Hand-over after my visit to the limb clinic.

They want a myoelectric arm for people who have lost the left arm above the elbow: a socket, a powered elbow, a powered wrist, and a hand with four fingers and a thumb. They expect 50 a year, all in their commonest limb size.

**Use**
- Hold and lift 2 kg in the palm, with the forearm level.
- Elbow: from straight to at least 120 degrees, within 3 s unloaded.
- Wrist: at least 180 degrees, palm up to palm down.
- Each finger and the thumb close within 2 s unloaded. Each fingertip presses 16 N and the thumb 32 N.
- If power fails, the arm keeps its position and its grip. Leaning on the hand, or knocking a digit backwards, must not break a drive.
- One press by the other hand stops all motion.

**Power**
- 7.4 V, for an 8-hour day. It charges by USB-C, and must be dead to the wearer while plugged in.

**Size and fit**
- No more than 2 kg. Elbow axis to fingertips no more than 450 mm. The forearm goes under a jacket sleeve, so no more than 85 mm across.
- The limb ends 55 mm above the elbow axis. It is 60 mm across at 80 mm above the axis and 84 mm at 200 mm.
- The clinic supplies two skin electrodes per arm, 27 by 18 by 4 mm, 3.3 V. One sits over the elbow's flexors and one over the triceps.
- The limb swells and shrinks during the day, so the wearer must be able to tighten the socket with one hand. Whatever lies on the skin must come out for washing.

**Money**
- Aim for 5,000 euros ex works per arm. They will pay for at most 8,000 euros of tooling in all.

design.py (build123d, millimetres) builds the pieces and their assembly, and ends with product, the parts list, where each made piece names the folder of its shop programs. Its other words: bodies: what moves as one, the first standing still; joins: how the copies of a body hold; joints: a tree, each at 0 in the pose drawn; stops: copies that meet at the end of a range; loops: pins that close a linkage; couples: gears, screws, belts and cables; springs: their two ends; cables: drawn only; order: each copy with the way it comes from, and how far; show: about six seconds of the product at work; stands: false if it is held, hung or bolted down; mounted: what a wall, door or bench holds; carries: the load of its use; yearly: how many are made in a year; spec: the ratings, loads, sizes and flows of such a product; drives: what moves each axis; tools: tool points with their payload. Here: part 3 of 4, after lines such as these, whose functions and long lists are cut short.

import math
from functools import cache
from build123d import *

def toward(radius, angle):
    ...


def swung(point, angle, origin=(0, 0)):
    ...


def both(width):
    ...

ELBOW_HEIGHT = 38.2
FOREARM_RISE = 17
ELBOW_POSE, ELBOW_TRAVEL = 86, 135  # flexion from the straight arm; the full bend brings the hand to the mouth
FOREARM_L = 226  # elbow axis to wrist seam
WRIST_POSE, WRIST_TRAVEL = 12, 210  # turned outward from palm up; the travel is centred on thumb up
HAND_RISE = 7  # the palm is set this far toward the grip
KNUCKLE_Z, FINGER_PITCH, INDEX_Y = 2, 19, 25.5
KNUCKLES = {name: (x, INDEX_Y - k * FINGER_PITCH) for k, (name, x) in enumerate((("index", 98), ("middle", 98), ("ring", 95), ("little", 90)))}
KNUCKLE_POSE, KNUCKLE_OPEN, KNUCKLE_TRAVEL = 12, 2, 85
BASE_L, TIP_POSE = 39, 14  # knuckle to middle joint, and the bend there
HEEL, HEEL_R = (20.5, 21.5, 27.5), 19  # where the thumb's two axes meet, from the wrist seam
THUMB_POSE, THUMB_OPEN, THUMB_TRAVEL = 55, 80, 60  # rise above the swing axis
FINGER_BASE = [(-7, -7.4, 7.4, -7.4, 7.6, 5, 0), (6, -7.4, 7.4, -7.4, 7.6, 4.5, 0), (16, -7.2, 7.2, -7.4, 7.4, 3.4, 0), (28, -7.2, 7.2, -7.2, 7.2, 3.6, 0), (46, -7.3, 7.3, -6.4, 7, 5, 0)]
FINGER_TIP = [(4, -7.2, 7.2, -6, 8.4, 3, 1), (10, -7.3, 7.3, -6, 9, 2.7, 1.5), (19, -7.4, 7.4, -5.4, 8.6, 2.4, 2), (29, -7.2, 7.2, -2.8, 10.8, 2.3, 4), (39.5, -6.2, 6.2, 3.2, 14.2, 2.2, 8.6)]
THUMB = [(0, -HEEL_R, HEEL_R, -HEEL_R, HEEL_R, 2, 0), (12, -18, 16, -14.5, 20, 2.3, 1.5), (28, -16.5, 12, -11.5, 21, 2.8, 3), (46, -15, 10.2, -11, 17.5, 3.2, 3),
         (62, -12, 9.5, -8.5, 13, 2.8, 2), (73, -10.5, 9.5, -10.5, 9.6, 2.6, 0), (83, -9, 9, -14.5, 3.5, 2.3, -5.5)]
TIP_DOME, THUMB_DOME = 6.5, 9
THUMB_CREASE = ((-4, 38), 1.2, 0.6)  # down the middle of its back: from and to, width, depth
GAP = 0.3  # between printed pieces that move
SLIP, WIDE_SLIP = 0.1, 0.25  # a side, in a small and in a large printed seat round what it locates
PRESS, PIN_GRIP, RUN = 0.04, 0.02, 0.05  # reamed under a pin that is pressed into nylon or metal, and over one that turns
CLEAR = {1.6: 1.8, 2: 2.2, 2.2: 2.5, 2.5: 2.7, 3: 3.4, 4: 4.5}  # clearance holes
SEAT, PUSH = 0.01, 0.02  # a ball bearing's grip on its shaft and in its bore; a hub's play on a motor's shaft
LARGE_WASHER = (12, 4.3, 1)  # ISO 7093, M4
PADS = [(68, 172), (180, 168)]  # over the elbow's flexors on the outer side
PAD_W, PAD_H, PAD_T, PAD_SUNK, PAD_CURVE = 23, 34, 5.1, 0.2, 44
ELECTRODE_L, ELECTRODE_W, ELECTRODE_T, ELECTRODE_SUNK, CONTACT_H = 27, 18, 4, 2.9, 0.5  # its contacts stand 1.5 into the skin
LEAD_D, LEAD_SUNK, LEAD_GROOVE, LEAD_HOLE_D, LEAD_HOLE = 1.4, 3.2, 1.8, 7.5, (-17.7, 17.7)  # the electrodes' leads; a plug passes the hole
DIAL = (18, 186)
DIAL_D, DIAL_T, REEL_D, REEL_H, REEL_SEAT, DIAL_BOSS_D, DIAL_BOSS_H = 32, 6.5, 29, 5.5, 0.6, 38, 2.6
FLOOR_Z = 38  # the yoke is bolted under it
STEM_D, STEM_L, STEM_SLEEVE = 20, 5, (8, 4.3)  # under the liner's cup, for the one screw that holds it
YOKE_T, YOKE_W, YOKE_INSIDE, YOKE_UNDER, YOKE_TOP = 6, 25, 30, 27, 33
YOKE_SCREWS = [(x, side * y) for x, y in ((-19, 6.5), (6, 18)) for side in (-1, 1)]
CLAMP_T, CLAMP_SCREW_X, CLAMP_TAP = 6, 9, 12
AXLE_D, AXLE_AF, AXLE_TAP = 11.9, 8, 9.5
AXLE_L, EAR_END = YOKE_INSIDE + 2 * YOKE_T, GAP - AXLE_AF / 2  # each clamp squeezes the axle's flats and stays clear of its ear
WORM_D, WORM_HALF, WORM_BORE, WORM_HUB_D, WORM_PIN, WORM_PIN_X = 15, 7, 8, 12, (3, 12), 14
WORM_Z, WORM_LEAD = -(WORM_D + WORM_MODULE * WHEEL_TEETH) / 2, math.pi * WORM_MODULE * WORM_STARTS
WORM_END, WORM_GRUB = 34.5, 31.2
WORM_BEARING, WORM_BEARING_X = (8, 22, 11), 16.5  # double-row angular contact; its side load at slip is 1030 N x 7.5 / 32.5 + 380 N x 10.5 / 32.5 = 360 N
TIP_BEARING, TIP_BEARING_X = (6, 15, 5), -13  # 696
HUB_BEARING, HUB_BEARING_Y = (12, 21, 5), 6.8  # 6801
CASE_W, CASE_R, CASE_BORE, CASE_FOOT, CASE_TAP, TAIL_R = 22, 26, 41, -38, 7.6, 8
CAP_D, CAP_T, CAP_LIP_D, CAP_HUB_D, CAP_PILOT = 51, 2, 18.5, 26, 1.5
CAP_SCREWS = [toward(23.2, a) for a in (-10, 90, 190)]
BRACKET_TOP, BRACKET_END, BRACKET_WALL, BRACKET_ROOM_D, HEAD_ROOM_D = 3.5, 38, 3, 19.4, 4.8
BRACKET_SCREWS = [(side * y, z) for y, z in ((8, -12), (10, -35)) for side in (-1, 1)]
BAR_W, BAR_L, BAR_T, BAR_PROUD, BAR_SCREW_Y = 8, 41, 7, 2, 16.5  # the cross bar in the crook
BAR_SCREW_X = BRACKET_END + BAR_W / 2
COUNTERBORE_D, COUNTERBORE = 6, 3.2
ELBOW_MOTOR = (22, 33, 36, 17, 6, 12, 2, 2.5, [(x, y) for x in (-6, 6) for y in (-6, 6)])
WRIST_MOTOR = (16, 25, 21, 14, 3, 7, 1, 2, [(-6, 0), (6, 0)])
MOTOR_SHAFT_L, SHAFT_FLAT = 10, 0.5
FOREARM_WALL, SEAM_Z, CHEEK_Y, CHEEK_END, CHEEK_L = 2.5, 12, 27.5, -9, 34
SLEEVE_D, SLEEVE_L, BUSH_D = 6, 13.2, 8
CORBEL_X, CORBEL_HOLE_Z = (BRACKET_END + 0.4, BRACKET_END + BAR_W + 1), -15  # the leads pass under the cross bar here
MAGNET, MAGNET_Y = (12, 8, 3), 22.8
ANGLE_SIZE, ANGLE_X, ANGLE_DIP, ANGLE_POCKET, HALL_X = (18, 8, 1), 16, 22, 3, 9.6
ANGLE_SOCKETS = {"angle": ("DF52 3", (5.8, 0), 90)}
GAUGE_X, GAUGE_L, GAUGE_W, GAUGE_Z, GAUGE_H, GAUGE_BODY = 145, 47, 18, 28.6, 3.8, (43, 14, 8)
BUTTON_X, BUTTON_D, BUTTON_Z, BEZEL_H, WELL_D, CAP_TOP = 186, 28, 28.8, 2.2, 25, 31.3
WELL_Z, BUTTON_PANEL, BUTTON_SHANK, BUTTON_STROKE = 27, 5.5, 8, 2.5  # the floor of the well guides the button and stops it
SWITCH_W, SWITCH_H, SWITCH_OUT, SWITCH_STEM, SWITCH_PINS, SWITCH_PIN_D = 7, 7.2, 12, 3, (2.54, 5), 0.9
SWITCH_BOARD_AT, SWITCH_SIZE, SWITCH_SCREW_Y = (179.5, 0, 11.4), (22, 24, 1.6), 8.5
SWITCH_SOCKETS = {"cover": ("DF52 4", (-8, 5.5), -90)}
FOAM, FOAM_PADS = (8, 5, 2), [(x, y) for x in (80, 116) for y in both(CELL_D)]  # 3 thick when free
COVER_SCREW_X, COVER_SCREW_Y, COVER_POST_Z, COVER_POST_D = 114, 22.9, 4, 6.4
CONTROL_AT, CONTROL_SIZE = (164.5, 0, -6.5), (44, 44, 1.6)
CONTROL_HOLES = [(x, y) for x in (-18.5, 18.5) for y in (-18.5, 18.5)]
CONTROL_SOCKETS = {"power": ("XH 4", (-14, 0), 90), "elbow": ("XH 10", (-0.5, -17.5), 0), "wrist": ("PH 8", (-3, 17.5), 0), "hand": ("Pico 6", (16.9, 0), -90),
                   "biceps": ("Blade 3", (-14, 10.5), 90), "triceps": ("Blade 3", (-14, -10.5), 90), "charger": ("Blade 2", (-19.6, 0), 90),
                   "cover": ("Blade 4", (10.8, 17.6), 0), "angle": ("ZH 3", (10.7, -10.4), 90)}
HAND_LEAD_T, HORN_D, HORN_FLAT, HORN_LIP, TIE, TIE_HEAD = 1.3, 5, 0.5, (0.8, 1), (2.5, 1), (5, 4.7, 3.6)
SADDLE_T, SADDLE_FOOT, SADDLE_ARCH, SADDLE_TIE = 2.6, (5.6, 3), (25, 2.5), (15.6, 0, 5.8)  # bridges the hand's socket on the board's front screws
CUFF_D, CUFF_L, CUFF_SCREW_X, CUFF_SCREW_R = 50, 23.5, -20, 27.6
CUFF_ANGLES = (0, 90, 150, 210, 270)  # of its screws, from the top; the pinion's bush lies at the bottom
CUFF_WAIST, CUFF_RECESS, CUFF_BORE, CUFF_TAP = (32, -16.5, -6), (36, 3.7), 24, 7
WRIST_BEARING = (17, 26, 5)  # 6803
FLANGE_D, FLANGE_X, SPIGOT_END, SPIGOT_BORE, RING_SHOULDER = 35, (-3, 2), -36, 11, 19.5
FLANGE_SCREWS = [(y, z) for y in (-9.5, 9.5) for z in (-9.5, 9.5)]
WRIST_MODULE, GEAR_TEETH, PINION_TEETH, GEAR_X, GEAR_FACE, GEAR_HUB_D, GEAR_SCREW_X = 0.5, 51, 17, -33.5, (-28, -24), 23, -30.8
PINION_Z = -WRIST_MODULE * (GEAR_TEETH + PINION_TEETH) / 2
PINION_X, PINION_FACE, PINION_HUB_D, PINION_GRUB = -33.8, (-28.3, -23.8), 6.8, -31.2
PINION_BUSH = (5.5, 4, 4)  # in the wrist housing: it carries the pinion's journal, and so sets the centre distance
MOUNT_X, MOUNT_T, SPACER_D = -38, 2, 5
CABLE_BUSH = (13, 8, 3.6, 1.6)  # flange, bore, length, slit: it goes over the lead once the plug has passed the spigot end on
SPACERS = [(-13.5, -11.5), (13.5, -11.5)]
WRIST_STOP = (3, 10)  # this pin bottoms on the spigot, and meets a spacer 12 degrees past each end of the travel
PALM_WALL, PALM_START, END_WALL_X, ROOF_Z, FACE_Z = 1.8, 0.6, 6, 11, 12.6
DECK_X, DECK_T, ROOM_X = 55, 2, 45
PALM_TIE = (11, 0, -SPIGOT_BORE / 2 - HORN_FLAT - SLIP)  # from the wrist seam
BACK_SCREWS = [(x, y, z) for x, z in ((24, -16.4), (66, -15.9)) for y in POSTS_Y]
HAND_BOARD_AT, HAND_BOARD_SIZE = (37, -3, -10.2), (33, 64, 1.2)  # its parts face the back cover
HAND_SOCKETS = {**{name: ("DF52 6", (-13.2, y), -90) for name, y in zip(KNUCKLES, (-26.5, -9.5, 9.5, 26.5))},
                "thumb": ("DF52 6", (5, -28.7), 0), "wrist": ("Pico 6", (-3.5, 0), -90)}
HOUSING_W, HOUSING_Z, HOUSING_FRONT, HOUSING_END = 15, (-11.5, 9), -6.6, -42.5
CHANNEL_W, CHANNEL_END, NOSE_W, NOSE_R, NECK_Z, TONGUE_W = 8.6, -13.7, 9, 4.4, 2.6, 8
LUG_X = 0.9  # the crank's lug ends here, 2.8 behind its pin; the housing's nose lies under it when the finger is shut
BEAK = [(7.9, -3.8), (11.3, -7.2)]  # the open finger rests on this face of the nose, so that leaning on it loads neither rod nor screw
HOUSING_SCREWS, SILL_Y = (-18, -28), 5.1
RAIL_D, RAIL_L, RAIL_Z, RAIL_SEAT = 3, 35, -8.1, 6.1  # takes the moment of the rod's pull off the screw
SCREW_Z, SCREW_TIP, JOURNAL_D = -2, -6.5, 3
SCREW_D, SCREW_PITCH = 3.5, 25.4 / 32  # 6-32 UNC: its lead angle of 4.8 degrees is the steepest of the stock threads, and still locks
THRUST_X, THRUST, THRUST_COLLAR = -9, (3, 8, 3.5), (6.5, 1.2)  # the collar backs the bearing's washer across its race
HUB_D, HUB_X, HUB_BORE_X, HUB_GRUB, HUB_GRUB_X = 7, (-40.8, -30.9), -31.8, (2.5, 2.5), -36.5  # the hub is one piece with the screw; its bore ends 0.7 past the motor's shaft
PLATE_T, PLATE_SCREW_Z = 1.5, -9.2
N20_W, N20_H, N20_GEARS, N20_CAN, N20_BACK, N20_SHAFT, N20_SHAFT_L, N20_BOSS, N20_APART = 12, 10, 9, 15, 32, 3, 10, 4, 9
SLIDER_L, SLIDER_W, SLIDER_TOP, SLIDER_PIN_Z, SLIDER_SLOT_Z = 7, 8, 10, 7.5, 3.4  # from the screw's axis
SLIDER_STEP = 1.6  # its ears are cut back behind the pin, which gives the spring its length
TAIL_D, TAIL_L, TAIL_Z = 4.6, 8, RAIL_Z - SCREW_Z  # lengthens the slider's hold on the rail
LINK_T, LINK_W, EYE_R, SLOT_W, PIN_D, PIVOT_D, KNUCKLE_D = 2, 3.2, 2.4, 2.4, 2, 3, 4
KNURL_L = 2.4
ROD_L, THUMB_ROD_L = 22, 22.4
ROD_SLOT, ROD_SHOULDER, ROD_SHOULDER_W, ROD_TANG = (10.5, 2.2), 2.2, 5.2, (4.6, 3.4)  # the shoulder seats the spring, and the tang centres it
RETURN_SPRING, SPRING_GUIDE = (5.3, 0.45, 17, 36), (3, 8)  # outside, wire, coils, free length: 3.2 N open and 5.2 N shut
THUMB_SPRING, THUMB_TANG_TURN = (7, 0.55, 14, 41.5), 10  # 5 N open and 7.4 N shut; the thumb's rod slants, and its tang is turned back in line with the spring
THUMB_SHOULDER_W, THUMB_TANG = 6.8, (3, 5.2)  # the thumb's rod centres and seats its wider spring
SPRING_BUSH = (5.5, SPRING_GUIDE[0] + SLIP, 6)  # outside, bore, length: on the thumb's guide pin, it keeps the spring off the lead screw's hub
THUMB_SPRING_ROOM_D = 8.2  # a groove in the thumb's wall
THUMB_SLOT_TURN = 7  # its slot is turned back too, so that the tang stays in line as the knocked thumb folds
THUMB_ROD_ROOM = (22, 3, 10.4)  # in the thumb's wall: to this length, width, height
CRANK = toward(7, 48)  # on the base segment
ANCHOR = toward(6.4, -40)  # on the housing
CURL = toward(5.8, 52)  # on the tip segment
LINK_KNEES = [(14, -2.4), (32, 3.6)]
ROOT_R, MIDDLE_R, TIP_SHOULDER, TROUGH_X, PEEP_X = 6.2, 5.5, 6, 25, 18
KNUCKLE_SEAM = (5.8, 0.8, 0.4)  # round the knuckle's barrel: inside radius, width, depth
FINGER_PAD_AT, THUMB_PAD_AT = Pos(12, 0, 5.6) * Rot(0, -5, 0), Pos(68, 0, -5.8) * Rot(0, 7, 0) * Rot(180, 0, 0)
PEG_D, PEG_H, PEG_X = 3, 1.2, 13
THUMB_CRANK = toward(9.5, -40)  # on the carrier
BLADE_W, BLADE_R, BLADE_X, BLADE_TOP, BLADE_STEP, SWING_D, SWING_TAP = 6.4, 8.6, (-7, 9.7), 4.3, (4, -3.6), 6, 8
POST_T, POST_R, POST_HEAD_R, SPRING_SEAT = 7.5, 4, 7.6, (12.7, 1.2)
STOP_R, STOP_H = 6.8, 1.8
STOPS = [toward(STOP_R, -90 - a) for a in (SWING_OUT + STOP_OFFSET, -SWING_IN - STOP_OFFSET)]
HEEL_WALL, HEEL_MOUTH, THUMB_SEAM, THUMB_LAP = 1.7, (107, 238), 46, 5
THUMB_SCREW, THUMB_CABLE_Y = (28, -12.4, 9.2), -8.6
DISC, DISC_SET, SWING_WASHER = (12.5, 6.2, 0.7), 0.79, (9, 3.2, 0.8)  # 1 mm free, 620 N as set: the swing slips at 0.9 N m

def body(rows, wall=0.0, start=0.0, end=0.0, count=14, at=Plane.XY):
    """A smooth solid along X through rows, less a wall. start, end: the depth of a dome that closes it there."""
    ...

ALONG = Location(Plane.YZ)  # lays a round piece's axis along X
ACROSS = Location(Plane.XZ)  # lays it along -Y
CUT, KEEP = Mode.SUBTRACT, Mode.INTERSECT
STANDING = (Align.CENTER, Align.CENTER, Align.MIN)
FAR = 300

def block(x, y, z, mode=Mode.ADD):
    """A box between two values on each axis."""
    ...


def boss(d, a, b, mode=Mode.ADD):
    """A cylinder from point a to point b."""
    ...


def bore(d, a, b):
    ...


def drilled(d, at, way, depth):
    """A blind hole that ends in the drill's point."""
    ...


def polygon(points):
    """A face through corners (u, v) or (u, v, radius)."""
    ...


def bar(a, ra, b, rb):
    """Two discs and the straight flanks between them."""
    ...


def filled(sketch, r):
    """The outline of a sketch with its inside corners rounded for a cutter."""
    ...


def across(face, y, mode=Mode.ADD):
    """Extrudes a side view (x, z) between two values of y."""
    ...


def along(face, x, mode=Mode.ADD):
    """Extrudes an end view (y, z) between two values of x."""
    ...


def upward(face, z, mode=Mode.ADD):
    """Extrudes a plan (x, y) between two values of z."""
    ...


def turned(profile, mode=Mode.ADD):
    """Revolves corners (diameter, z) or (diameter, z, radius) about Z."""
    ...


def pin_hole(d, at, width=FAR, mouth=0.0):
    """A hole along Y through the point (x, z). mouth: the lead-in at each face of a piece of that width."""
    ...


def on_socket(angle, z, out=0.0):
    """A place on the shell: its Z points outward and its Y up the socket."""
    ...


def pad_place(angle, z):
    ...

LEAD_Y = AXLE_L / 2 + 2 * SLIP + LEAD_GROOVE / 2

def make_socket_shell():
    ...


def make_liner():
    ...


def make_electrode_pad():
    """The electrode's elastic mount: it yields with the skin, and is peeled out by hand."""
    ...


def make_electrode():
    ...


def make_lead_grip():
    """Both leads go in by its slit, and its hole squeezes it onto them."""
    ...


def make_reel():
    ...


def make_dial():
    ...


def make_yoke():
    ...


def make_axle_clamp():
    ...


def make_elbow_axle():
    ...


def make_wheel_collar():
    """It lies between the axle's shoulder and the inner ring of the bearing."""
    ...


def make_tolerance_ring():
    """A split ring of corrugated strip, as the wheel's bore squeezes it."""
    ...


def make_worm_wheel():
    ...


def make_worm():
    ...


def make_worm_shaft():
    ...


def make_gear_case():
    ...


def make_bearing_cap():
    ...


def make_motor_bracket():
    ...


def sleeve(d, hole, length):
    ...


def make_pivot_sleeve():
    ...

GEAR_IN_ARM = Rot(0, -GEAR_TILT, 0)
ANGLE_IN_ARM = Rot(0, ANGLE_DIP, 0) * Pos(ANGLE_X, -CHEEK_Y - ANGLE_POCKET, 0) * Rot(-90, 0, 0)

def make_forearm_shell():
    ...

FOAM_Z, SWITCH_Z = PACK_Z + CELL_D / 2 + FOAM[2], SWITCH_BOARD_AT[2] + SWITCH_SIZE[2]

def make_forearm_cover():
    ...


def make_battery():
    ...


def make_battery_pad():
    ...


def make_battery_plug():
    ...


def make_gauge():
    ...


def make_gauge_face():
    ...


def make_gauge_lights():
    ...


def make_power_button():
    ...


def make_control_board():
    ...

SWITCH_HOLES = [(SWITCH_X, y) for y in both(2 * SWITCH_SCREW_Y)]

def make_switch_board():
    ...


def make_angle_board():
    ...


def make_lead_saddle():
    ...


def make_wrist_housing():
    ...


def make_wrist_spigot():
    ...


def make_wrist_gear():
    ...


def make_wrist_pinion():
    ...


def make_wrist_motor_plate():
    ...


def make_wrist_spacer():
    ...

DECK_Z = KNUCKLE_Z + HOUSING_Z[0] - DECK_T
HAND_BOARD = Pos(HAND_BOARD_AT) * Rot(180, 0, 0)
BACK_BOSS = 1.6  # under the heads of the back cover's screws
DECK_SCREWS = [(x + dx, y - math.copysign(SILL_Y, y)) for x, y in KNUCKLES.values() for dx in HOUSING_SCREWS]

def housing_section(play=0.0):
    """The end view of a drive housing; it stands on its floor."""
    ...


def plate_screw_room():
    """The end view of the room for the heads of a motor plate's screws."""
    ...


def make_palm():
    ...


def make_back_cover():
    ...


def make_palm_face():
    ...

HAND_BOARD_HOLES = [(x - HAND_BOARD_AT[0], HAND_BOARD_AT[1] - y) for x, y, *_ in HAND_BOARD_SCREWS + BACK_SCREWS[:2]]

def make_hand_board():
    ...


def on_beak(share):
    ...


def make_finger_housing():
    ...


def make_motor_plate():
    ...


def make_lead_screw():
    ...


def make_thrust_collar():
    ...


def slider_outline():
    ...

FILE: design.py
def make_slider():
    slot = SLOT_W / 2
    with BuildPart() as slider:
        upward(slider_outline(), both(SLIDER_L))
        boss(TAIL_D, (0, TAIL_Z, -SLIDER_L / 2), (0, TAIL_Z, -SLIDER_L / 2 - TAIL_L))
        upward(polygon([(-slot, FAR), (-slot, SLIDER_SLOT_Z, 1.1), (slot, SLIDER_SLOT_Z, 1.1), (slot, FAR)]), both(SLIDER_L), CUT)
        block(both(FAR), (SLIDER_SLOT_Z, FAR), (-SLIDER_L, SLIDER_STEP - SLIDER_L / 2), CUT)
        bore(RAIL_D + RUN, (0, TAIL_Z, -FAR), (0, TAIL_Z, FAR))
        bore(SCREW_D, (0, 0, -SLIDER_L), (0, 0, SLIDER_L))  # tapped
        bore(PIN_D - PIN_GRIP, (-SLIDER_W, SLIDER_PIN_Z, 0), (SLIDER_W, SLIDER_PIN_Z, 0))
    return slider.part


def slotted_rod(length, shoulder_w, tang, tang_turn=0, slot_turn=0):
    """Its origin is where the slider's pin lies as it pulls."""
    (travel, slot_w), (tang_l, tang_w) = ROD_SLOT, tang
    with BuildPart() as rod:
        with BuildSketch():
            add(bar((0, 0), LINK_W / 2, (length, 0), LINK_W / 2))
            add(bar((0, 0), EYE_R, (travel + GAP, 0), EYE_R))
            if slot_turn:
                add(bar((0, 0), EYE_R, toward(travel + GAP, -slot_turn), EYE_R))
            with Locations(Rot(0, 0, -tang_turn) * Pos(-ROD_SHOULDER, 0)):
                Polygon((0, -shoulder_w / 2), (ROD_SHOULDER, -EYE_R), (ROD_SHOULDER, EYE_R), (0, shoulder_w / 2), align=None)
                add(polygon([(0, -tang_w / 2), (0, tang_w / 2), (-tang_l, tang_w / 2, 0.8), (-tang_l, -tang_w / 2, 0.8)]))  # enters the spring
            with Locations((length, 0)):
                Circle(EYE_R)
                Circle((PIN_D + RUN) / 2, mode=CUT)
            with Locations(Rot(0, 0, -slot_turn) * Pos((travel + slot_w - PIN_D) / 2, 0)):
                SlotCenterToCenter(travel, slot_w, mode=CUT)
        extrude(amount=LINK_T)
    return rod.part


def make_drive_rod():
    return slotted_rod(ROD_L, ROD_SHOULDER_W, ROD_TANG)


def make_thumb_rod():
    return slotted_rod(THUMB_ROD_L, THUMB_SHOULDER_W, THUMB_TANG, THUMB_TANG_TURN, THUMB_SLOT_TURN)


def rod_pose(crank, length):
    """A rod's tilt, and the place of its slider, with the crank's pin at (x, z)."""
    tilt = math.degrees(math.asin((crank[1] - SCREW_Z - SLIDER_PIN_Z) / length))
    return tilt, crank[0] - toward(length, tilt)[0]


ROD_LENGTHS = [ROD_L] * 4 + [THUMB_ROD_L]
ROD_POSES = [rod_pose(crank, length) for crank, length in zip([swung(CRANK, KNUCKLE_POSE)] * 4 + [swung(THUMB_CRANK, 180 - THUMB_POSE)], ROD_LENGTHS)]
SPRING_LENGTHS = [round(x - ROD_SHOULDER - HOUSING_END - PLATE_T - 0.03, 2) for _, x in ROD_POSES]


def coil(spring, length):
    outside, wire, *_ = spring
    return make_ring(outside, outside - 2 * wire, 0, length)


def make_return_spring():
    return coil(RETURN_SPRING, SPRING_LENGTHS[0])


def make_thumb_spring():
    return coil(THUMB_SPRING, SPRING_LENGTHS[4])


def make_spring_bush():
    return sleeve(*SPRING_BUSH)


LINK_LINE = [swung(ANCHOR, -KNUCKLE_POSE), *LINK_KNEES, swung(CURL, TIP_POSE, (BASE_L, 0))]


def make_finger_link():
    with BuildPart() as link:
        with BuildSketch():
            for a, b in zip(LINK_LINE, LINK_LINE[1:]):
                add(bar(a, LINK_W / 2, b, LINK_W / 2))
            with Locations(LINK_LINE[0], LINK_LINE[-1]):
                Circle(EYE_R)
                Circle((PIN_D + RUN) / 2, mode=CUT)
        extrude(amount=LINK_T)
    return link.part


# ---------------------------------------------------------------- Fingers and thumb
def make_finger_base():
    fork, width = both(NOSE_W + 2 * GAP), 2 * FINGER_BASE[0][2]
    with BuildPart() as base:
        add(body(FINGER_BASE, count=8))
        with BuildSketch(mode=Mode.PRIVATE) as side:
            add(bar((0, 0), ROOT_R, CRANK, EYE_R))
            add(polygon([(0, -ROOT_R), (7, -9), (BASE_L - 11, -9), (BASE_L, -MIDDLE_R), (BASE_L, MIDDLE_R), (TROUGH_X + 4, MIDDLE_R), (TROUGH_X - 2, 9), (CRANK[0] + 3, 9), (CRANK[0], CRANK[1] + 2)]))
            with Locations((BASE_L, 0)):
                Circle(MIDDLE_R)
        across(side.sketch, both(FAR), KEEP)
        across(polygon([(-10, 10), (LUG_X, 10), (LUG_X, NOSE_R + GAP), (BEAK[0][0], -0.5), BEAK[0], on_beak(2), (-10, -10)]), fork, CUT)
        pin_hole(2 * (NOSE_R + GAP), (0, 0), fork[1] - fork[0])
        across(polygon([(TROUGH_X - 2, 10), (TROUGH_X + 2, -4.5), (BASE_L - MIDDLE_R - GAP, -4.5), (BASE_L - MIDDLE_R - GAP, -10), (50, -10), (50, 10)]), both(TONGUE_W + 2 * GAP), CUT)
        across(polygon([(0, 10), (CRANK[0] + EYE_R + GAP, 10), (CRANK[0] + EYE_R + GAP, 4.8), (BASE_L, 4.8), (BASE_L, -5.9), (0, -5.9)]), both(SLOT_W), CUT)  # way of the rod and the link
        radius, wide, deep = KNUCKLE_SEAM
        with BuildSketch(mode=Mode.PRIVATE) as seam:
            Circle(radius + wide)
            Circle(radius, mode=CUT)
        for side in (-1, 1):
            across(seam.sketch, (side * (width / 2 - deep), side * width), CUT)
        with BuildSketch(Plane.XY), Locations((PEEP_X - 1, 0)):
            SlotOverall(9, 4.6)
        extrude(amount=10, mode=CUT)
        for d, point in ((KNUCKLE_D, (0, 0)), (PIVOT_D, (BASE_L, 0)), (PIN_D, CRANK)):
            pin_hole(d - PRESS, point, width - 0.4, GAP)
        x, z = LINK_LINE[-1]
        bore(PIN_D + 0.4, (x, 0, z), (x, -10, z))  # lets the link's pin in
    return base.part


def pad_seat(at):
    """Cuts away what a rubber pad replaces, and the hole for its peg."""
    with Locations(at):
        Box(60, 40, 20, align=(Align.MIN, Align.CENTER, Align.MIN), mode=CUT)
        with Locations((PEG_X, 0, 0)):
            Cylinder(PEG_D / 2 + SLIP / 2, 2 * (PEG_H + 2 * SLIP), mode=CUT)


def rubber_pad(skin, at):
    with BuildPart() as pad:
        add(at.inverse() * skin)
        block((0, 60), both(40), (0, 20), KEEP)
        boss(PEG_D, (PEG_X, 0, 0), (PEG_X, 0, -PEG_H))
    return pad.part


@cache
def tip_body():
    return body(FINGER_TIP, end=TIP_DOME, count=22)


def make_finger_tip():
    with BuildPart() as tip:
        add(tip_body())
        across(polygon([(TIP_SHOULDER, -10), (TIP_SHOULDER, 3), (TIP_SHOULDER + 1.2, 10), (0, 10), (0, -10)]), both(FAR), CUT)
        with BuildSketch(mode=Mode.PRIVATE) as tongue:
            add(bar((0, 0), MIDDLE_R - GAP, CURL, EYE_R))
            add(polygon([(0, -5), (9, -5), (9, 7.2), (CURL[0], CURL[1] + 2.2)]))
        across(tongue.sketch, both(TONGUE_W))
        block((-10, CURL[0] + EYE_R + GAP), both(SLOT_W), both(FAR), CUT)
        pin_hole(PIVOT_D + RUN, (0, 0))
        pin_hole(PIN_D - PRESS, CURL, TONGUE_W, 0.2)
        pad_seat(FINGER_PAD_AT)
    return tip.part


def make_finger_pad():
    return rubber_pad(tip_body(), FINGER_PAD_AT)


@cache
def thumb_body():
    return body(THUMB, start=HEEL_R, end=THUMB_DOME, count=36)


def thumb_spigot(play):
    return polygon([(y, z - SCREW_Z, 2.5) for y, z in ((-10.6 - play, -7 - play), (7.8 + play, -7 - play), (7.8 + play, 7.2 + play), (-10.6 - play, 7.2 + play))])


def thumb_motor_room(x0):
    """Room for the motor, and for its flat cable beside it."""
    can = -HOUSING_END + N20_BACK - 4.5
    block((x0, can), (-N20_W / 2 - 0.3, N20_W / 2 + 0.3), (-SCREW_Z - N20_H / 2 - 0.3, -SCREW_Z + N20_H / 2 + 0.3), CUT)
    bore(8.4, (x0, 0, -SCREW_Z), (can + 5, 0, -SCREW_Z))
    block((8, can), (-N20_W / 2, THUMB_CABLE_Y - 0.9), (-SCREW_Z - 3.2, -SCREW_Z + 2.2), CUT)


def make_thumb_base():
    span, wide, deep = THUMB_CREASE
    with BuildPart() as crease:
        block(span, both(wide), (0, 2 * HEEL_R))
        add(Pos(0, 0, -deep) * thumb_body(), mode=CUT)
    with BuildPart() as base:
        add(thumb_body())
        add(crease.part, mode=CUT)
        block((-FAR, THUMB_SEAM), both(FAR), both(FAR), KEEP)
        along(thumb_spigot(0), (THUMB_SEAM - 1, THUMB_SEAM + THUMB_LAP))
        Sphere(HEEL_R - HEEL_WALL, rotation=(90, 0, 0), mode=CUT)
        across(polygon([(0, 0), toward(40, HEEL_MOUTH[0]), (-40, 0), toward(40, HEEL_MOUTH[1])]), (-HEEL_R - 1, 12), CUT)  # the post passes here
        along(Rot(0, 0, 180) * housing_section(2 * SLIP), (0, -HOUSING_END), CUT)
        along(Rot(0, 0, 180) * plate_screw_room(), (-HOUSING_END, 2.2 - HOUSING_END), CUT)
        thumb_motor_room(8)
        length, width, height = THUMB_ROD_ROOM
        block((0, length), both(width), (0, -height), CUT)
        bore(THUMB_SPRING_ROOM_D, (0, 0, -SCREW_Z - SLIDER_PIN_Z), (-HOUSING_END, 0, -SCREW_Z - SLIDER_PIN_Z))
        x, _, z = THUMB_SCREW
        bore(CLEAR[2.2], (x, 0, z), THUMB_SCREW)
        bore(4.6, THUMB_SCREW, (x, -30, z))
    return base.part


def make_thumb_tip():
    with BuildPart() as tip:
        add(thumb_body())
        block((THUMB_SEAM, FAR), both(FAR), both(FAR), KEEP)
        along(thumb_spigot(SLIP), (THUMB_SEAM, THUMB_SEAM + THUMB_LAP + GAP), CUT)
        thumb_motor_room(THUMB_SEAM)
        pad_seat(THUMB_PAD_AT)
    return tip.part


def make_thumb_pad():
    return rubber_pad(thumb_body(), THUMB_PAD_AT)


CARRIER_END = BLADE_X[0] - POST_T + SPRING_SEAT[1] - DISC_SET  # the washer seats here, with the spring squeezed
CARRIER_PROFILE = [(SWING_D - 0.64, CARRIER_END), (SWING_D - 0.04, CARRIER_END + 0.3), (SWING_D - 0.04, BLADE_X[0]), (2 * BLADE_R, BLADE_X[0]), (2 * BLADE_R, BLADE_X[1])]


def make_thumb_carrier():
    """Turned about Z, the swing axis; Y points to the back of the thumb."""
    with BuildPart() as carrier:
        turned([(0, CARRIER_END), *CARRIER_PROFILE, (0, BLADE_X[1])])
        block(both(BLADE_W), (-FAR, BLADE_TOP), both(FAR), KEEP)
        block(both(FAR), (BLADE_STEP[1], FAR), (BLADE_STEP[0], FAR), CUT)
        block(both(SLOT_W), both(FAR), (BLADE_STEP[0], FAR), CUT)
        bore(KNUCKLE_D + RUN, (-BLADE_W, 0, 0), (BLADE_W, 0, 0))
        bore(PIN_D - PIN_GRIP, (-BLADE_W, THUMB_CRANK[1], THUMB_CRANK[0]), (BLADE_W, THUMB_CRANK[1], THUMB_CRANK[0]))
        drilled(3, (0, 0, CARRIER_END), (0, 0, 1), SWING_TAP)  # M3
    return carrier.part


POST_FEET = FLANGE_SCREWS[2:]
POST_STOPS = [(HEEL[1] + y, HEEL[2] + z) for y, z in STOPS]


def post_outline():
    with BuildSketch(mode=Mode.PRIVATE) as outline:
        add(bar(POST_FEET[0], POST_R, POST_FEET[1], POST_R))
        add(bar(POST_FEET[1], POST_R, HEEL[1:], POST_R + 0.5))
        for stop in POST_STOPS:
            add(bar(HEEL[1:], POST_HEAD_R, stop, 2))
    return filled(outline.sketch, 3.2)


def make_thumb_post():
    with BuildPart() as post:
        upward(post_outline(), (0, POST_T))
        bore(SWING_D, (*HEEL[1:], 0), (*HEEL[1:], POST_T))
        bore(SPRING_SEAT[0], (*HEEL[1:], 0), (*HEEL[1:], SPRING_SEAT[1]))
        for d, places in ((CLEAR[3], POST_FEET), (PIN_D - PIN_GRIP, POST_STOPS)):
            for y, z in places:
                bore(d, (y, z, 0), (y, z, POST_T))
    return post.part


# ---------------------------------------------------------------- Bought parts
HEADS = {"ISO4762": {2.5: (4.5, 2.5, 2), 3: (5.5, 3, 2.5), 4: (7, 4, 3)}, "ISO7380": {2.5: (4.7, 1.4, 1.5), 3: (5.7, 1.65, 2), 4: (7.6, 2.2, 2.5)},
         "ISO7045": {1.6: (3.2, 1.3, 0), 2: (4, 1.6, 0)}, "TAPPING": {2.2: (4.2, 1.83, 0)}}  # diameter, height, key


def key_socket(key, top, depth):
    with BuildSketch(Plane.XY.offset(top)) as socket:
        RegularPolygon(key / 2, 6, major_radius=False)
    extrude(socket.sketch, -depth, mode=CUT)


def make_screw(kind, d, length):
    head, high, key = HEADS[kind][d]
    point = [(0.4, -length), (d, 0.8 * d - length)] if kind == "TAPPING" else [(0.77 * d, -length), (d, 0.12 * d - length)]
    crown = {"ISO4762": [(head, 0.9 * high), (0.91 * head, high)], "ISO7380": [(head, 0.15 * high), (0.75 * head, 0.72 * high, 0.3 * head), (0.42 * head, high)]}.get(kind, [(head, 0.5 * high), (0.62 * head, high)])
    with BuildPart() as screw:
        turned([(0, -length), *point, (d, 0), (head, 0), *crown, (0, high)])
        if key:
            key_socket(key, high, 0.6 * high)
        else:
            with Locations((0, 0, high)), PolarLocations(0, 2, angular_range=180):
                Box(0.5 * head, 0.12 * head, high, mode=CUT)  # cross recess
    return screw.part


def make_set_screw(d, length):
    with BuildPart() as screw:
        turned([(0, -length), (0.76 * d, -length), (d, 0.12 * d - length), (d, 0), (0, 0)])
        key_socket(d / 2.1, 0, 0.39 * length)
    return screw.part


def make_pin(d, length):
    with BuildPart() as pin:
        Cylinder(d / 2, length, align=STANDING)
        chamfer(pin.edges().filter_by(GeomType.CIRCLE), d / 10)
    return pin.part


def make_knurled_pin(d, length):
    with BuildPart() as pin:
        add(make_pin(d, length))
        with PolarLocations(d / 2, 8):
            Box(0.2, 0.2, KNURL_L, rotation=(0, 0, 45), align=STANDING, mode=CUT)
    return pin.part


def make_spring_pin(d, length):
    with BuildPart() as pin:
        add(make_pin(d, length))
        Cylinder(0.3 * d, length, align=STANDING, mode=CUT)
        block(both(0.12 * d), (0, d), (0, length), CUT)
    return pin.part


def make_ring(d, hole, z0, z1):
    with BuildPart() as ring:
        turned([(hole, z0), (d, z0), (d, z1), (hole, z1)])
    return ring.part


def make_insert(d, length):
    return make_ring(d + 1, d, -length, 0)


def make_inner_ring(hole, d, width):
    land = hole + 0.32 * (d - hole)
    with BuildPart() as ring:
        turned([(hole, 0, 0.25), (land, 0), (land, width), (hole, width, 0.25)])
    return ring.part


def make_outer_ring(hole, d, width):
    seal, land = hole + 0.32 * (d - hole) + 0.1, d - 0.3 * (d - hole)
    with BuildPart() as ring:
        turned([(land, 0), (d, 0, 0.25), (d, width, 0.25), (land, width), (land, width - 0.3), (seal, width - 0.3), (seal, 0.3), (land, 0.3)])
    return ring.part


def make_circlip(groove, back, lug, wide, gap):
    """DIN 471, 1 mm thick, as it sits in its groove."""
    inner = groove / 2
    with BuildPart() as ring:
        with BuildSketch():
            with Locations((0, 0.2 * back)):
                Circle(inner + 0.8 * back)
            with Locations(*((side * (gap + wide) / 2, -0.6 * inner) for side in (-1, 1))):
                Rectangle(wide, inner + lug, align=(Align.CENTER, Align.MAX))
            Circle(inner + lug, mode=KEEP)
            Circle(inner, mode=CUT)
            Rectangle(gap, inner + 2 * lug, align=(Align.CENTER, Align.MAX), mode=CUT)
        extrude(amount=1)
    return ring.part


def make_flanged_bush():
    with BuildPart() as bush:
        turned([(SLEEVE_D, -3), (BUSH_D - 0.6, -3), (BUSH_D, -2.5), (BUSH_D, 0), (12, 0), (12, 1), (SLEEVE_D, 1)])
    return bush.part


def make_cable_bush():
    flange, hole, length, slit_w = CABLE_BUSH
    with BuildPart() as bush:
        turned([(hole, -1, 0.6), (flange, -1), (flange, 0), (SPIGOT_BORE + 2 * PRESS, 0), (SPIGOT_BORE + 2 * PRESS, length - 0.6), (SPIGOT_BORE - 0.8, length), (hole, length)])
        block(both(slit_w), (-flange, 0), (-1, length), CUT)
    return bush.part


def make_cable_tie():
    """Drawn tight round X, with its head above and its tail cut off."""
    r, (width, thick), (head_l, head_w, head_h) = HORN_D / 2, TIE, TIE_HEAD
    with BuildPart() as tie:
        with BuildSketch(Plane.YZ):
            for radius, mode in ((r + thick, Mode.ADD), (r, CUT)):
                Circle(radius, mode=mode)
                Rectangle(radius, radius, align=Align.MIN, mode=mode)
        extrude(amount=width / 2, both=True)
        with Locations((0, r + thick / 2, r + SLIP)):
            Box(head_w, head_l, head_h, align=STANDING)
    return tie.part


STEM_FOOT = SWITCH_H - 1.75

def make_power_switch():
    with BuildPart() as switch:
        Box(SWITCH_W, SWITCH_W, SWITCH_H, align=STANDING)
        chamfer(switch.edges().group_by(Axis.Z)[-1], 0.3)
        block(both(SWITCH_STEM + 0.2), both(SWITCH_STEM + 0.2), (STEM_FOOT, SWITCH_H), CUT)
        block(both(SWITCH_STEM + 1.2), both(SWITCH_STEM + 1.2), (STEM_FOOT - BUTTON_STROKE - 0.15, STEM_FOOT + 1.05), CUT)
        with Locations((0, 0, -1.25)), GridLocations(*SWITCH_PINS, 3, 2):
            Box(0.6, 0.3, 4.5)
    return switch.part


def make_switch_stem():
    with BuildPart() as stem:
        block(both(SWITCH_STEM + 1), both(SWITCH_STEM + 1), (STEM_FOOT, STEM_FOOT + 1))
        block(both(SWITCH_STEM), both(SWITCH_STEM), (STEM_FOOT, SWITCH_OUT))
        chamfer(stem.edges().group_by(Axis.Z)[-1], 0.3)
    return stem.part


def make_disc_spring():
    d, hole, thick = DISC
    with BuildPart() as disc:
        turned([(d, 0), (d, thick), (hole, DISC_SET), (hole, DISC_SET - thick)])
    return disc.part


def make_gear_motor(d, gear, can, brake, shaft, boss_d, boss_h, screw, holes):
    with BuildPart() as motor:
        back = gear + can + brake
        turned([(shaft + RUN, boss_h), (boss_d, boss_h), (boss_d, 0), (d, 0), (d, -gear), (d - 0.4, -gear), (d - 0.4, -gear - can), (d - 2, -gear - can), (d - 2, -back), (0, -back), (0, -6), (shaft + RUN, -6)])
        for x, y in holes:
            bore(screw, (x, y, 0), (x, y, -4))
    return motor.part


def make_motor_shaft(d, inside, length):
    with BuildPart() as shaft:
        boss(d, (0, 0, -inside), (0, 0, length))
        block(both(d), (d / 2 - SHAFT_FLAT, d), (2.5, length), CUT)
    return shaft.part


def make_digit_motor():
    end = -N20_GEARS - N20_CAN
    with BuildPart() as motor:
        for z in ((-1.5, 0), (-N20_GEARS, 1 - N20_GEARS), (end - 3, end - 2)):  # gear plates and encoder board
            block(both(N20_W), both(N20_H), z)
        for side in (-1, 1):
            boss(2, (side * (N20_W / 2 - 1.1), side * (1.1 - N20_H / 2), -N20_GEARS), (side * (N20_W / 2 - 1.1), side * (1.1 - N20_H / 2), -1))
        boss(7, (0, 0, -N20_GEARS), (0, 0, -1))  # gear train
        with BuildSketch(Plane.XY.offset(-N20_GEARS)):
            Circle(N20_W / 2)
            Rectangle(N20_W + 1, N20_H, mode=KEEP)
        extrude(amount=-N20_CAN)
        boss(3, (0, 0, end), (0, 0, -N20_BACK))
        boss(7.6, (0, 0, 3 - N20_BACK), (0, 0, -N20_BACK))  # encoder magnet
        boss(N20_BOSS, (0, 0, 0), (0, 0, 0.8))
        bore(N20_SHAFT + RUN, (0, 0, -4.5), (0, 0, 1))
        for x in both(N20_APART):
            bore(1.6, (x, 0, 0), (x, 0, -1.5))
    return motor.part


# Board sockets with their plugs in: width, depth, height.
CONNECTORS = {"XH 4": (12.4, 5.8, 9.8), "XH 10": (27.4, 5.8, 9.8), "PH 8": (17.9, 4.5, 8), "Blade 3": (5.5, 3.2, 6.3), "Blade 2": (4.3, 3.2, 6.3), "Blade 4": (6.8, 3.2, 6.3),
              "ZH 3": (6, 3.5, 5.6), "DF52 3": (5.8, 5.6, 1.8), "DF52 4": (6.6, 5.6, 1.8), "DF52 6": (8.2, 5.6, 1.8), "Pico 6": (12.8, 7.5, 2)}


def make_connector(kind):
    width, depth, high = CONNECTORS[kind]
    with BuildPart() as connector:
        Box(width, depth, high, align=STANDING)
        with Locations((0, depth / 2, high)):
            Box(width / 2, 1.2, high, mode=CUT)  # keyway
    return connector.part


# ---------------------------------------------------------------- Places
X, Y, Z = Vector(1, 0, 0), Vector(0, 1, 0), Vector(0, 0, 1)
ARM = Pos(0, 0, ELBOW_HEIGHT) * Rot(0, FOREARM_RISE, 0) * Rot(0, 0, 180)
UPPER = ARM * Rot(0, ELBOW_POSE - 90, 0)
CUFF = ARM * Pos(FOREARM_L, 0, 0)
WRIST = CUFF * Rot(-WRIST_POSE, 0, 0)
HAND = WRIST * Rot(0, -HAND_RISE, 0)
SWING = WRIST * Pos(HEEL)
THUMB_AT = SWING * Rot(0, -THUMB_POSE, 0)
POST = WRIST * Pos(END_WALL_X, 0, 0) * ALONG
FINGERS = [HAND * Pos(x, y, KNUCKLE_Z) for x, y in KNUCKLES.values()]
BASES = [finger * Rot(0, -KNUCKLE_POSE, 0) for finger in FINGERS]
TIPS = [base * Pos(BASE_L, 0, 0) * Rot(0, -TIP_POSE, 0) for base in BASES]
DIGITS, DRIVES = [*KNUCKLES, "thumb"], [*FINGERS, THUMB_AT * Rot(0, 180, 0)]
SLIDERS = [drive * Pos(x, 0, SCREW_Z) for drive, (_, x) in zip(DRIVES, ROD_POSES)]
RODS = [slider * Pos(0, 0, SLIDER_PIN_Z) * Rot(0, -tilt, 0) for slider, (tilt, _) in zip(SLIDERS, ROD_POSES)]
SPINDLES = [drive * Pos(0, 0, SCREW_Z) * ALONG for drive in DRIVES]
PLATES = [spindle * Pos(0, 0, HOUSING_END) for spindle in SPINDLES]
SPRINGS = [plate * Pos(0, SLIDER_PIN_Z, PLATE_T) for plate in PLATES]
GEAR = ARM * GEAR_IN_ARM
WORM = GEAR * Pos(0, 0, WORM_Z) * ALONG
ELBOW_DRIVE = WORM * Pos(0, 0, BRACKET_END) * Rot(0, 180, 0)
SIDES = [GEAR * Rot(0, 0, turn) * ACROSS for turn in (180, 0)]  # Z points out of each side of the elbow
CLAMPS = [UPPER * Pos(0, y, -AXLE_AF / 2 - CLAMP_T) for y in both(YOKE_INSIDE + YOKE_T)]
MOUNT = CUFF * Pos(MOUNT_X, 0, 0) * ALONG
WRIST_DRIVE = MOUNT * Pos(0, PINION_Z, 0)
PINION_TURN = (90 - (90 - WRIST_POSE) % (360 / GEAR_TEETH) * GEAR_TEETH / PINION_TEETH - 180 / PINION_TEETH) % (360 / PINION_TEETH)
PINION = CUFF * Pos(0, 0, PINION_Z) * ALONG * Rot(0, 0, PINION_TURN)
CUFF_SCREWS = [CUFF * Pos(CUFF_SCREW_X, 0, 0) * Rot(angle, 0, 0) * Pos(0, 0, CUFF_SCREW_R) for angle in CUFF_ANGLES]
REEL = UPPER * on_socket(*DIAL, REEL_SEAT)
ELECTRODE_PADS = [UPPER * pad_place(angle, z) for angle, z in PADS]
GAUGE, BUTTON, CONTROL = ARM * Pos(GAUGE_X, 0, GAUGE_Z), ARM * Pos(BUTTON_X, 0, 0), ARM * Pos(CONTROL_AT)
SWITCH, SWITCH_BOARD, ANGLE_BOARD, SADDLE = BUTTON * Pos(0, 0, SWITCH_Z), ARM * Pos(SWITCH_BOARD_AT), ARM * ANGLE_IN_ARM, CONTROL * Pos(0, 0, CONTROL_SIZE[2])
MAGNET_AT = UPPER * Pos(0, -MAGNET_Y, 0) * ACROSS * Rot(0, 0, ELBOW_TRAVEL / 2 - ANGLE_DIP)  # its poles lie along X, square to the sensor at half the travel
TIES = [SADDLE * Pos(SADDLE_TIE), WRIST * Pos(PALM_TIE) * Rot(180, 0, 0)]
BOARDS = {"Control board": (CONTROL, CONTROL_SIZE, CONTROL_SOCKETS), "Hand board": (HAND * HAND_BOARD, HAND_BOARD_SIZE, HAND_SOCKETS),
          "Switch board": (SWITCH_BOARD, SWITCH_SIZE, SWITCH_SOCKETS), "Angle board": (ANGLE_BOARD, ANGLE_SIZE, ANGLE_SOCKETS)}
SOCKETS = {(board, name): (kind, frame * Pos(*place, size[2]) * Rot(0, 0, turn))
           for board, (frame, size, sockets) in BOARDS.items() for name, (kind, place, turn) in sockets.items()}


def facing(frame, point, way):
    """A place in a frame with its Z along that way: a screw's head lies on that side."""
    return frame * Location(Plane(point, z_dir=way))


def pinned(frame, point, length, side=1):
    """The place of a pin or link that lies centred across a frame at (x, z), and starts on that side."""
    return frame * Pos(point[0], side * length / 2, point[1]) * Rot(side * 90, 0, 0)


def on_flat(frame, z, shaft, length):
    """The place of a set screw that bears on a shaft's flat."""
    return facing(frame, (0, shaft / 2 - SHAFT_FLAT + length, z), Y)


def sockets_of(kind):
    return [place for its_kind, place in SOCKETS.values() if its_kind == kind]


if __name__ == "__main__":
    pad, electrode, cap, pivot_sleeve, spacer, bush = make_electrode_pad(), make_electrode(), make_bearing_cap(), make_pivot_sleeve(), make_wrist_spacer(), make_flanged_bush()
    housing, plate, lead_screw, slider, rod = make_finger_housing(), make_motor_plate(), make_lead_screw(), make_slider(), make_drive_rod()
    base, tip, finger_pad, link = make_finger_base(), make_finger_tip(), make_finger_pad(), make_finger_link()
    clamp, collar, return_spring, foam = make_axle_clamp(), make_thrust_collar(), make_return_spring(), make_battery_pad()
    lead_grip, tie = make_lead_grip(), make_cable_tie()
    digit_motor, digit_shaft = make_digit_motor(), make_motor_shaft(N20_SHAFT, 4.4, N20_SHAFT_L)
    screw, pin, knurled_pin, insert, connector = cache(make_screw), cache(make_pin), cache(make_knurled_pin), cache(make_insert), cache(make_connector)
    inner, outer, set_screw, ring = cache(make_inner_ring), cache(make_outer_ring), cache(make_set_screw), cache(make_ring)
    wrist_seats = [Pos(x, 0, 0) * ALONG for x in (-CUFF_RECESS[1] - WRIST_BEARING[2], -CUFF_L)]
    assembly = Compound(children=[
        UPPER * make_socket_shell(),  # Socket shell-1
        UPPER * make_liner(),  # Liner-1
        *[place * pad for place in ELECTRODE_PADS],  # Electrode pad
        *[place * Pos(0, 0, ELECTRODE_SUNK - PAD_T) * electrode for place in ELECTRODE_PADS],  # Electrode
        UPPER * Pos(*LEAD_HOLE, FLOOR_Z) * lead_grip,  # Lead grip-1
        GEAR * Pos(CORBEL_X[1], LEAD_Y, CORBEL_HOLE_Z) * Rot(0, 90, 0) * lead_grip,  # Lead grip-2
        MAGNET_AT * ring(*MAGNET[:2], 0, MAGNET[2]),  # Angle magnet-1
        REEL * make_reel(),  # Lacing reel-1
        REEL * make_dial(),  # Lacing dial-1
        UPPER * make_yoke(),  # Yoke-1
        *[UPPER * Pos(x, y, FLOOR_Z) * ring(*LARGE_WASHER[:2], 0, LARGE_WASHER[2]) for x, y in YOKE_SCREWS],  # Yoke washer
        *[UPPER * Pos(x, y, FLOOR_Z + LARGE_WASHER[2]) * screw("ISO7380", 4, 12) for x, y in YOKE_SCREWS],  # Yoke screw
        UPPER * Pos(0, 0, FLOOR_Z) * ring(*STEM_SLEEVE, 0, STEM_L),  # Liner sleeve-1
        UPPER * Pos(0, 0, FLOOR_Z + STEM_L) * ring(*LARGE_WASHER[:2], 0, LARGE_WASHER[2]),  # Liner washer-1
        UPPER * Pos(0, 0, FLOOR_Z + STEM_L + LARGE_WASHER[2]) * screw("ISO7380", 4, 16),  # Liner screw-1
        UPPER * ACROSS * make_elbow_axle(),  # Elbow axle-1
        *[place * clamp for place in CLAMPS],  # Axle clamp
        *[facing(place, (x, 0, 0), -Z) * screw("ISO4762", 3, 16) for place in CLAMPS for x in both(2 * CLAMP_SCREW_X)],  # Clamp screw
        UPPER * ACROSS * make_tolerance_ring(),  # Tolerance ring-1
        GEAR * ACROSS * Rot(0, 0, -90) * make_worm_wheel(),  # Worm wheel-1
        SIDES[0] * make_wheel_collar(),  # Wheel collar-1
        *[side * Pos(0, 0, AXLE_L / 2) * pivot_sleeve for side in SIDES],  # Pivot sleeve
        *[side * Pos(0, 0, AXLE_L / 2 + SLEEVE_L) * screw("ISO7380", 4, 20) for side in SIDES],  # Pivot screw
        GEAR * make_gear_case(),  # Gear case-1
        *[side * Pos(0, 0, CASE_W / 2) * cap for side in SIDES],  # Bearing cap
        *[side * Pos(x, y, CASE_W / 2 + CAP_T) * screw("ISO7380", 2.5, 8) for side in SIDES for x, y in CAP_SCREWS],  # Cap screw
        *[side * Pos(0, 0, HUB_BEARING_Y) * inner(*HUB_BEARING) for side in SIDES],  # Hub bearing inner
        *[side * Pos(0, 0, HUB_BEARING_Y) * outer(*HUB_BEARING) for side in SIDES],  # Hub bearing outer
        WORM * make_worm(),  # Worm-1
        WORM * make_worm_shaft(),  # Worm shaft-1
        pinned(WORM, (0, WORM_PIN_X), WORM_PIN[1]) * make_spring_pin(*WORM_PIN),  # Worm pin-1
        WORM * Pos(0, 0, WORM_BEARING_X) * inner(*WORM_BEARING),  # Worm bearing inner-1
        WORM * Pos(0, 0, WORM_BEARING_X) * outer(*WORM_BEARING),  # Worm bearing outer-1
        WORM * Pos(0, 0, TIP_BEARING_X) * inner(*TIP_BEARING),  # Tip bearing inner-1
        WORM * Pos(0, 0, TIP_BEARING_X) * outer(*TIP_BEARING),  # Tip bearing outer-1
        on_flat(WORM, WORM_GRUB, ELBOW_MOTOR[4], 3) * set_screw(4, 3),  # Worm set screw-1
        GEAR * make_motor_bracket(),  # Motor bracket-1
        *[facing(GEAR, (BRACKET_END, y, z), X) * screw("ISO4762", 3, 18) for y, z in BRACKET_SCREWS],  # Bracket screw
        ELBOW_DRIVE * make_gear_motor(*ELBOW_MOTOR),  # Elbow motor-1
        ELBOW_DRIVE * make_motor_shaft(ELBOW_MOTOR[4], 5.9, MOTOR_SHAFT_L),  # Elbow motor shaft-1
        *[ELBOW_DRIVE * Pos(x, y, BRACKET_WALL) * screw("ISO4762", 2.5, 6) for x, y in ELBOW_MOTOR[8]],  # Elbow motor screw
        ARM * make_forearm_shell(),  # Forearm shell-1
        *[facing(side, (0, 0, CHEEK_Y), -Z) * bush for side in SIDES],  # Cheek bush
        *[GEAR * Pos(BAR_SCREW_X, y, BRACKET_TOP - BAR_T) * insert(3, 5) for y in both(2 * BAR_SCREW_Y)],  # Bar insert
        *[GEAR * Pos(BAR_SCREW_X, y, BRACKET_TOP - COUNTERBORE) * screw("ISO4762", 3, 8) for y in both(2 * BAR_SCREW_Y)],  # Bar screw
        ARM * make_forearm_cover(),  # Forearm cover-1
        ANGLE_BOARD * make_angle_board(),  # Angle board-1
        *[facing(ARM, (COVER_SCREW_X, y, COVER_POST_Z), -Z) * insert(2.5, 4) for y in both(2 * COVER_SCREW_Y)],  # Cover insert
        *[facing(ARM, (COVER_SCREW_X, y, COVER_POST_Z - 4), -Z) * screw("ISO4762", 2.5, 8) for y in both(2 * COVER_SCREW_Y)],  # Cover screw
        ARM * make_battery(),  # Battery-1
        *[ARM * Pos(x, y, FOAM_Z) * foam for x, y in FOAM_PADS],  # Battery pad
        ARM * make_battery_plug(),  # Battery plug-1
        GAUGE * make_gauge(),  # Gauge-1
        GAUGE * make_gauge_face(),  # Gauge face-1
        GAUGE * make_gauge_lights(),  # Gauge lights-1
        SWITCH * make_power_switch(),  # Power switch-1
        SWITCH * make_switch_stem(),  # Switch stem-1
        BUTTON * make_power_button(),  # Power button-1
        SWITCH_BOARD * make_switch_board(),  # Switch board-1
        *[facing(SWITCH_BOARD, (x, y, 0), -Z) * screw("TAPPING", 2.2, 6.5) for x, y in SWITCH_HOLES],  # Switch screw
        CONTROL * make_control_board(),  # Control board-1
        *[CONTROL * Pos(x, y, CONTROL_SIZE[2]) * screw("TAPPING", 2.2, 6.5) for x, y in CONTROL_HOLES[:2]],  # Board screw
        SADDLE * make_lead_saddle(),  # Lead saddle-1
        *[SADDLE * Pos(x, y, SADDLE_FOOT[1]) * screw("TAPPING", 2.2, 9.5) for x, y in CONTROL_HOLES[2:]],  # Saddle screw
        *[place * tie for place in TIES],  # Lead tie
        CUFF * ALONG * make_wrist_housing(),  # Wrist housing-1
        *[place * screw("ISO7380", 3, 8) for place in CUFF_SCREWS],  # Cuff screw
        *[WRIST * seat * inner(*WRIST_BEARING) for seat in wrist_seats],  # Wrist bearing inner
        *[CUFF * seat * outer(*WRIST_BEARING) for seat in wrist_seats],  # Wrist bearing outer
        WRIST * ALONG * make_wrist_spigot(),  # Wrist spigot-1
        WRIST * ALONG * Pos(0, 0, SPIGOT_END) * make_cable_bush(),  # Cable bush-1
        WRIST * ALONG * make_wrist_gear(),  # Wrist gear-1
        facing(WRIST, (GEAR_SCREW_X, 0, GEAR_HUB_D / 2), Z) * screw("ISO7380", 2.5, 6),  # Gear screw-1
        facing(WRIST, (GEAR_SCREW_X, (WRIST_BEARING[0] + SEAT) / 2, 0), Y) * pin(*WRIST_STOP),  # Wrist stop pin-1
        WRIST * ALONG * Pos(0, 0, GEAR_X - 1) * make_circlip(16.2, 2.3, 3.8, 3.4, 3.3),  # Wrist circlip-1
        CUFF * Pos(-CUFF_L, 0, PINION_Z) * ALONG * ring(*PINION_BUSH[:2], 0, PINION_BUSH[2]),  # Pinion bush-1
        PINION * make_wrist_pinion(),  # Wrist pinion-1
        on_flat(PINION, PINION_GRUB, WRIST_MOTOR[4], 2.5) * set_screw(2.5, 2.5),  # Pinion set screw-1
        WRIST_DRIVE * make_gear_motor(*WRIST_MOTOR),  # Wrist motor-1
        PINION * Pos(0, 0, MOUNT_X) * make_motor_shaft(WRIST_MOTOR[4], 5.9, MOTOR_SHAFT_L),  # Wrist motor shaft-1
        MOUNT * make_wrist_motor_plate(),  # Wrist motor plate-1
        *[WRIST_DRIVE * Pos(x, y, MOUNT_T) * screw("ISO7045", 2, 5) for x, y in WRIST_MOTOR[8]],  # Wrist motor screw
        *[MOUNT * Pos(y, z, MOUNT_T) * spacer for y, z in SPACERS],  # Wrist spacer
        *[facing(MOUNT, (y, z, 0), -Z) * screw("ISO4762", 2.5, 20) for y, z in SPACERS],  # Spacer screw
        HAND * make_palm(),  # Palm-1
        HAND * make_palm_face(),  # Palm face-1
        HAND * make_back_cover(),  # Back cover-1
        *[POST * Pos(y, z, 0) * screw("ISO4762", 3, 8) for y, z in FLANGE_SCREWS[:2]],  # Flange screw
        *[POST * Pos(y, z, POST_T) * screw("ISO4762", 3, 16) for y, z in POST_FEET],  # Post screw
        HAND * HAND_BOARD * make_hand_board(),  # Hand board-1
        *[HAND * HAND_BOARD * Pos(x, y, HAND_BOARD_SIZE[2]) * screw("TAPPING", 2.2, 6.5) for x, y in HAND_BOARD_HOLES[:2]],  # Board screw
        *[facing(HAND, (x, y, HAND_BOARD_AT[2] if x < DECK_X else z + BACK_BOSS), -Z) * insert(2, 3) for x, y, z in BACK_SCREWS],  # Back insert
        *[facing(HAND, point, -Z) * screw("ISO7045", 2, 10) for point in BACK_SCREWS[:2]],  # Long back screw
        *[facing(HAND, point, -Z) * screw("ISO7045", 2, 5) for point in BACK_SCREWS[2:]],  # Short back screw
        SOCKETS["Control board", "power"][1] * connector("XH 4"),  # Supply plug-1
        SOCKETS["Control board", "elbow"][1] * connector("XH 10"),  # Elbow plug-1
        SOCKETS["Control board", "wrist"][1] * connector("PH 8"),  # Wrist plug-1
        SOCKETS["Control board", "charger"][1] * connector("Blade 2"),  # Charger plug-1
        SOCKETS["Control board", "cover"][1] * connector("Blade 4"),  # Cover plug-1
        SOCKETS["Control board", "angle"][1] * connector("ZH 3"),  # Sensor plug-1
        SOCKETS["Switch board", "cover"][1] * connector("DF52 4"),  # Switch plug-1
        SOCKETS["Angle board", "angle"][1] * connector("DF52 3"),  # Angle plug-1
        *[place * connector("Blade 3") for place in sockets_of("Blade 3")],  # Electrode plug
        *[place * connector("DF52 6") for place in sockets_of("DF52 6")],  # Digit plug
        *[place * connector("Pico 6") for place in sockets_of("Pico 6")],  # Hand plug
        *[finger * housing for finger in FINGERS],  # Finger housing
        *[facing(HAND, (x, y, DECK_Z), -Z) * screw("TAPPING", 2.2, 6.5) for x, y in DECK_SCREWS],  # Housing screw
        *[place * plate for place in PLATES],  # Motor plate
        *[place * digit_motor for place in PLATES],  # Digit motor
        *[place * digit_shaft for place in PLATES],  # Digit motor shaft
        *[place * Pos(x, 0, PLATE_T) * screw("ISO7045", 1.6, 3) for place in PLATES for x in both(N20_APART)],  # Digit motor screw
        *[facing(drive, (HOUSING_END, y, PLATE_SCREW_Z), -X) * screw("TAPPING", 2.2, 6.5) for drive in DRIVES for y in both(2 * SILL_Y)],  # Plate screw
        *[place * Pos(0, TAIL_Z, 0) * pin(RAIL_D, RAIL_L) for place in PLATES],  # Slider rail
        *[spindle * lead_screw for spindle in SPINDLES],  # Lead screw
        *[spindle * collar for spindle in SPINDLES],  # Thrust collar
        *[on_flat(spindle, HUB_GRUB_X, N20_SHAFT, HUB_GRUB[1]) * set_screw(*HUB_GRUB) for spindle in SPINDLES],  # Hub set screw
        *[spindle * Pos(0, 0, THRUST_X) * ring(THRUST[1] - 0.2, THRUST[0], -THRUST[2], -1) for spindle in SPINDLES],  # Thrust bearing
        *[spindle * Pos(0, 0, THRUST_X) * ring(THRUST[1], THRUST[0] + 0.2, -1, 0) for spindle in SPINDLES],  # Thrust washer
        *[place * ALONG * slider for place in SLIDERS],  # Slider
        *[pinned(place, (0, 0), 8) * pin(PIN_D, 8) for place in RODS],  # Slider pin
        *[pinned(place, (0, 0), LINK_T) * rod for place in RODS[:4]],  # Drive rod
        pinned(RODS[4], (0, 0), LINK_T) * make_thumb_rod(),  # Thumb rod-1
        *[place * Pos(0, 0, -PLATE_T) * pin(*SPRING_GUIDE) for place in SPRINGS],  # Spring guide
        *[place * return_spring for place in SPRINGS[:4]],  # Return spring
        SPRINGS[4] * make_thumb_spring(),  # Thumb spring-1

        SPRINGS[4] * make_spring_bush(),  # Spring bush-1
        *[place * base for place in BASES],  # Finger base
        *[place * tip for place in TIPS],  # Finger tip
        *[place * FINGER_PAD_AT * finger_pad for place in TIPS],  # Finger pad
        *[pinned(place, (0, 0), LINK_T) * link for place in BASES],  # Finger link
        *[pinned(place, (0, 0), 14) * knurled_pin(KNUCKLE_D, 14) for place in DRIVES],  # Knuckle pin
        *[pinned(place, (0, 0), 14, -1) * knurled_pin(PIVOT_D, 14) for place in TIPS],  # Middle pin
        *[pinned(place, CRANK, 14) * knurled_pin(PIN_D, 14) for place in BASES],  # Crank pin
        *[pinned(place, ANCHOR, 8) * knurled_pin(PIN_D, 8) for place in FINGERS],  # Anchor pin
        *[pinned(place, CURL, 8, -1) * knurled_pin(PIN_D, 8) for place in TIPS],  # Curl pin
        POST * make_thumb_post(),  # Thumb post-1
        *[POST * Pos(y, z, POST_T + STOP_H - 8) * pin(PIN_D, 8) for y, z in POST_STOPS],  # Stop pin
        SWING * ALONG * make_thumb_carrier(),  # Thumb carrier-1
        facing(POST, (*HEEL[1:], SPRING_SEAT[1]), -Z) * make_disc_spring(),  # Disc spring-1
        facing(SWING, (CARRIER_END, 0, 0), -X) * ring(*SWING_WASHER[:2], 0, SWING_WASHER[2]),  # Swing washer-1
        facing(SWING, (CARRIER_END - SWING_WASHER[2], 0, 0), -X) * screw("ISO7380", 3, 6),  # Swing screw-1
        pinned(SWING, THUMB_CRANK, 6) * pin(PIN_D, 6),  # Carrier pin-1
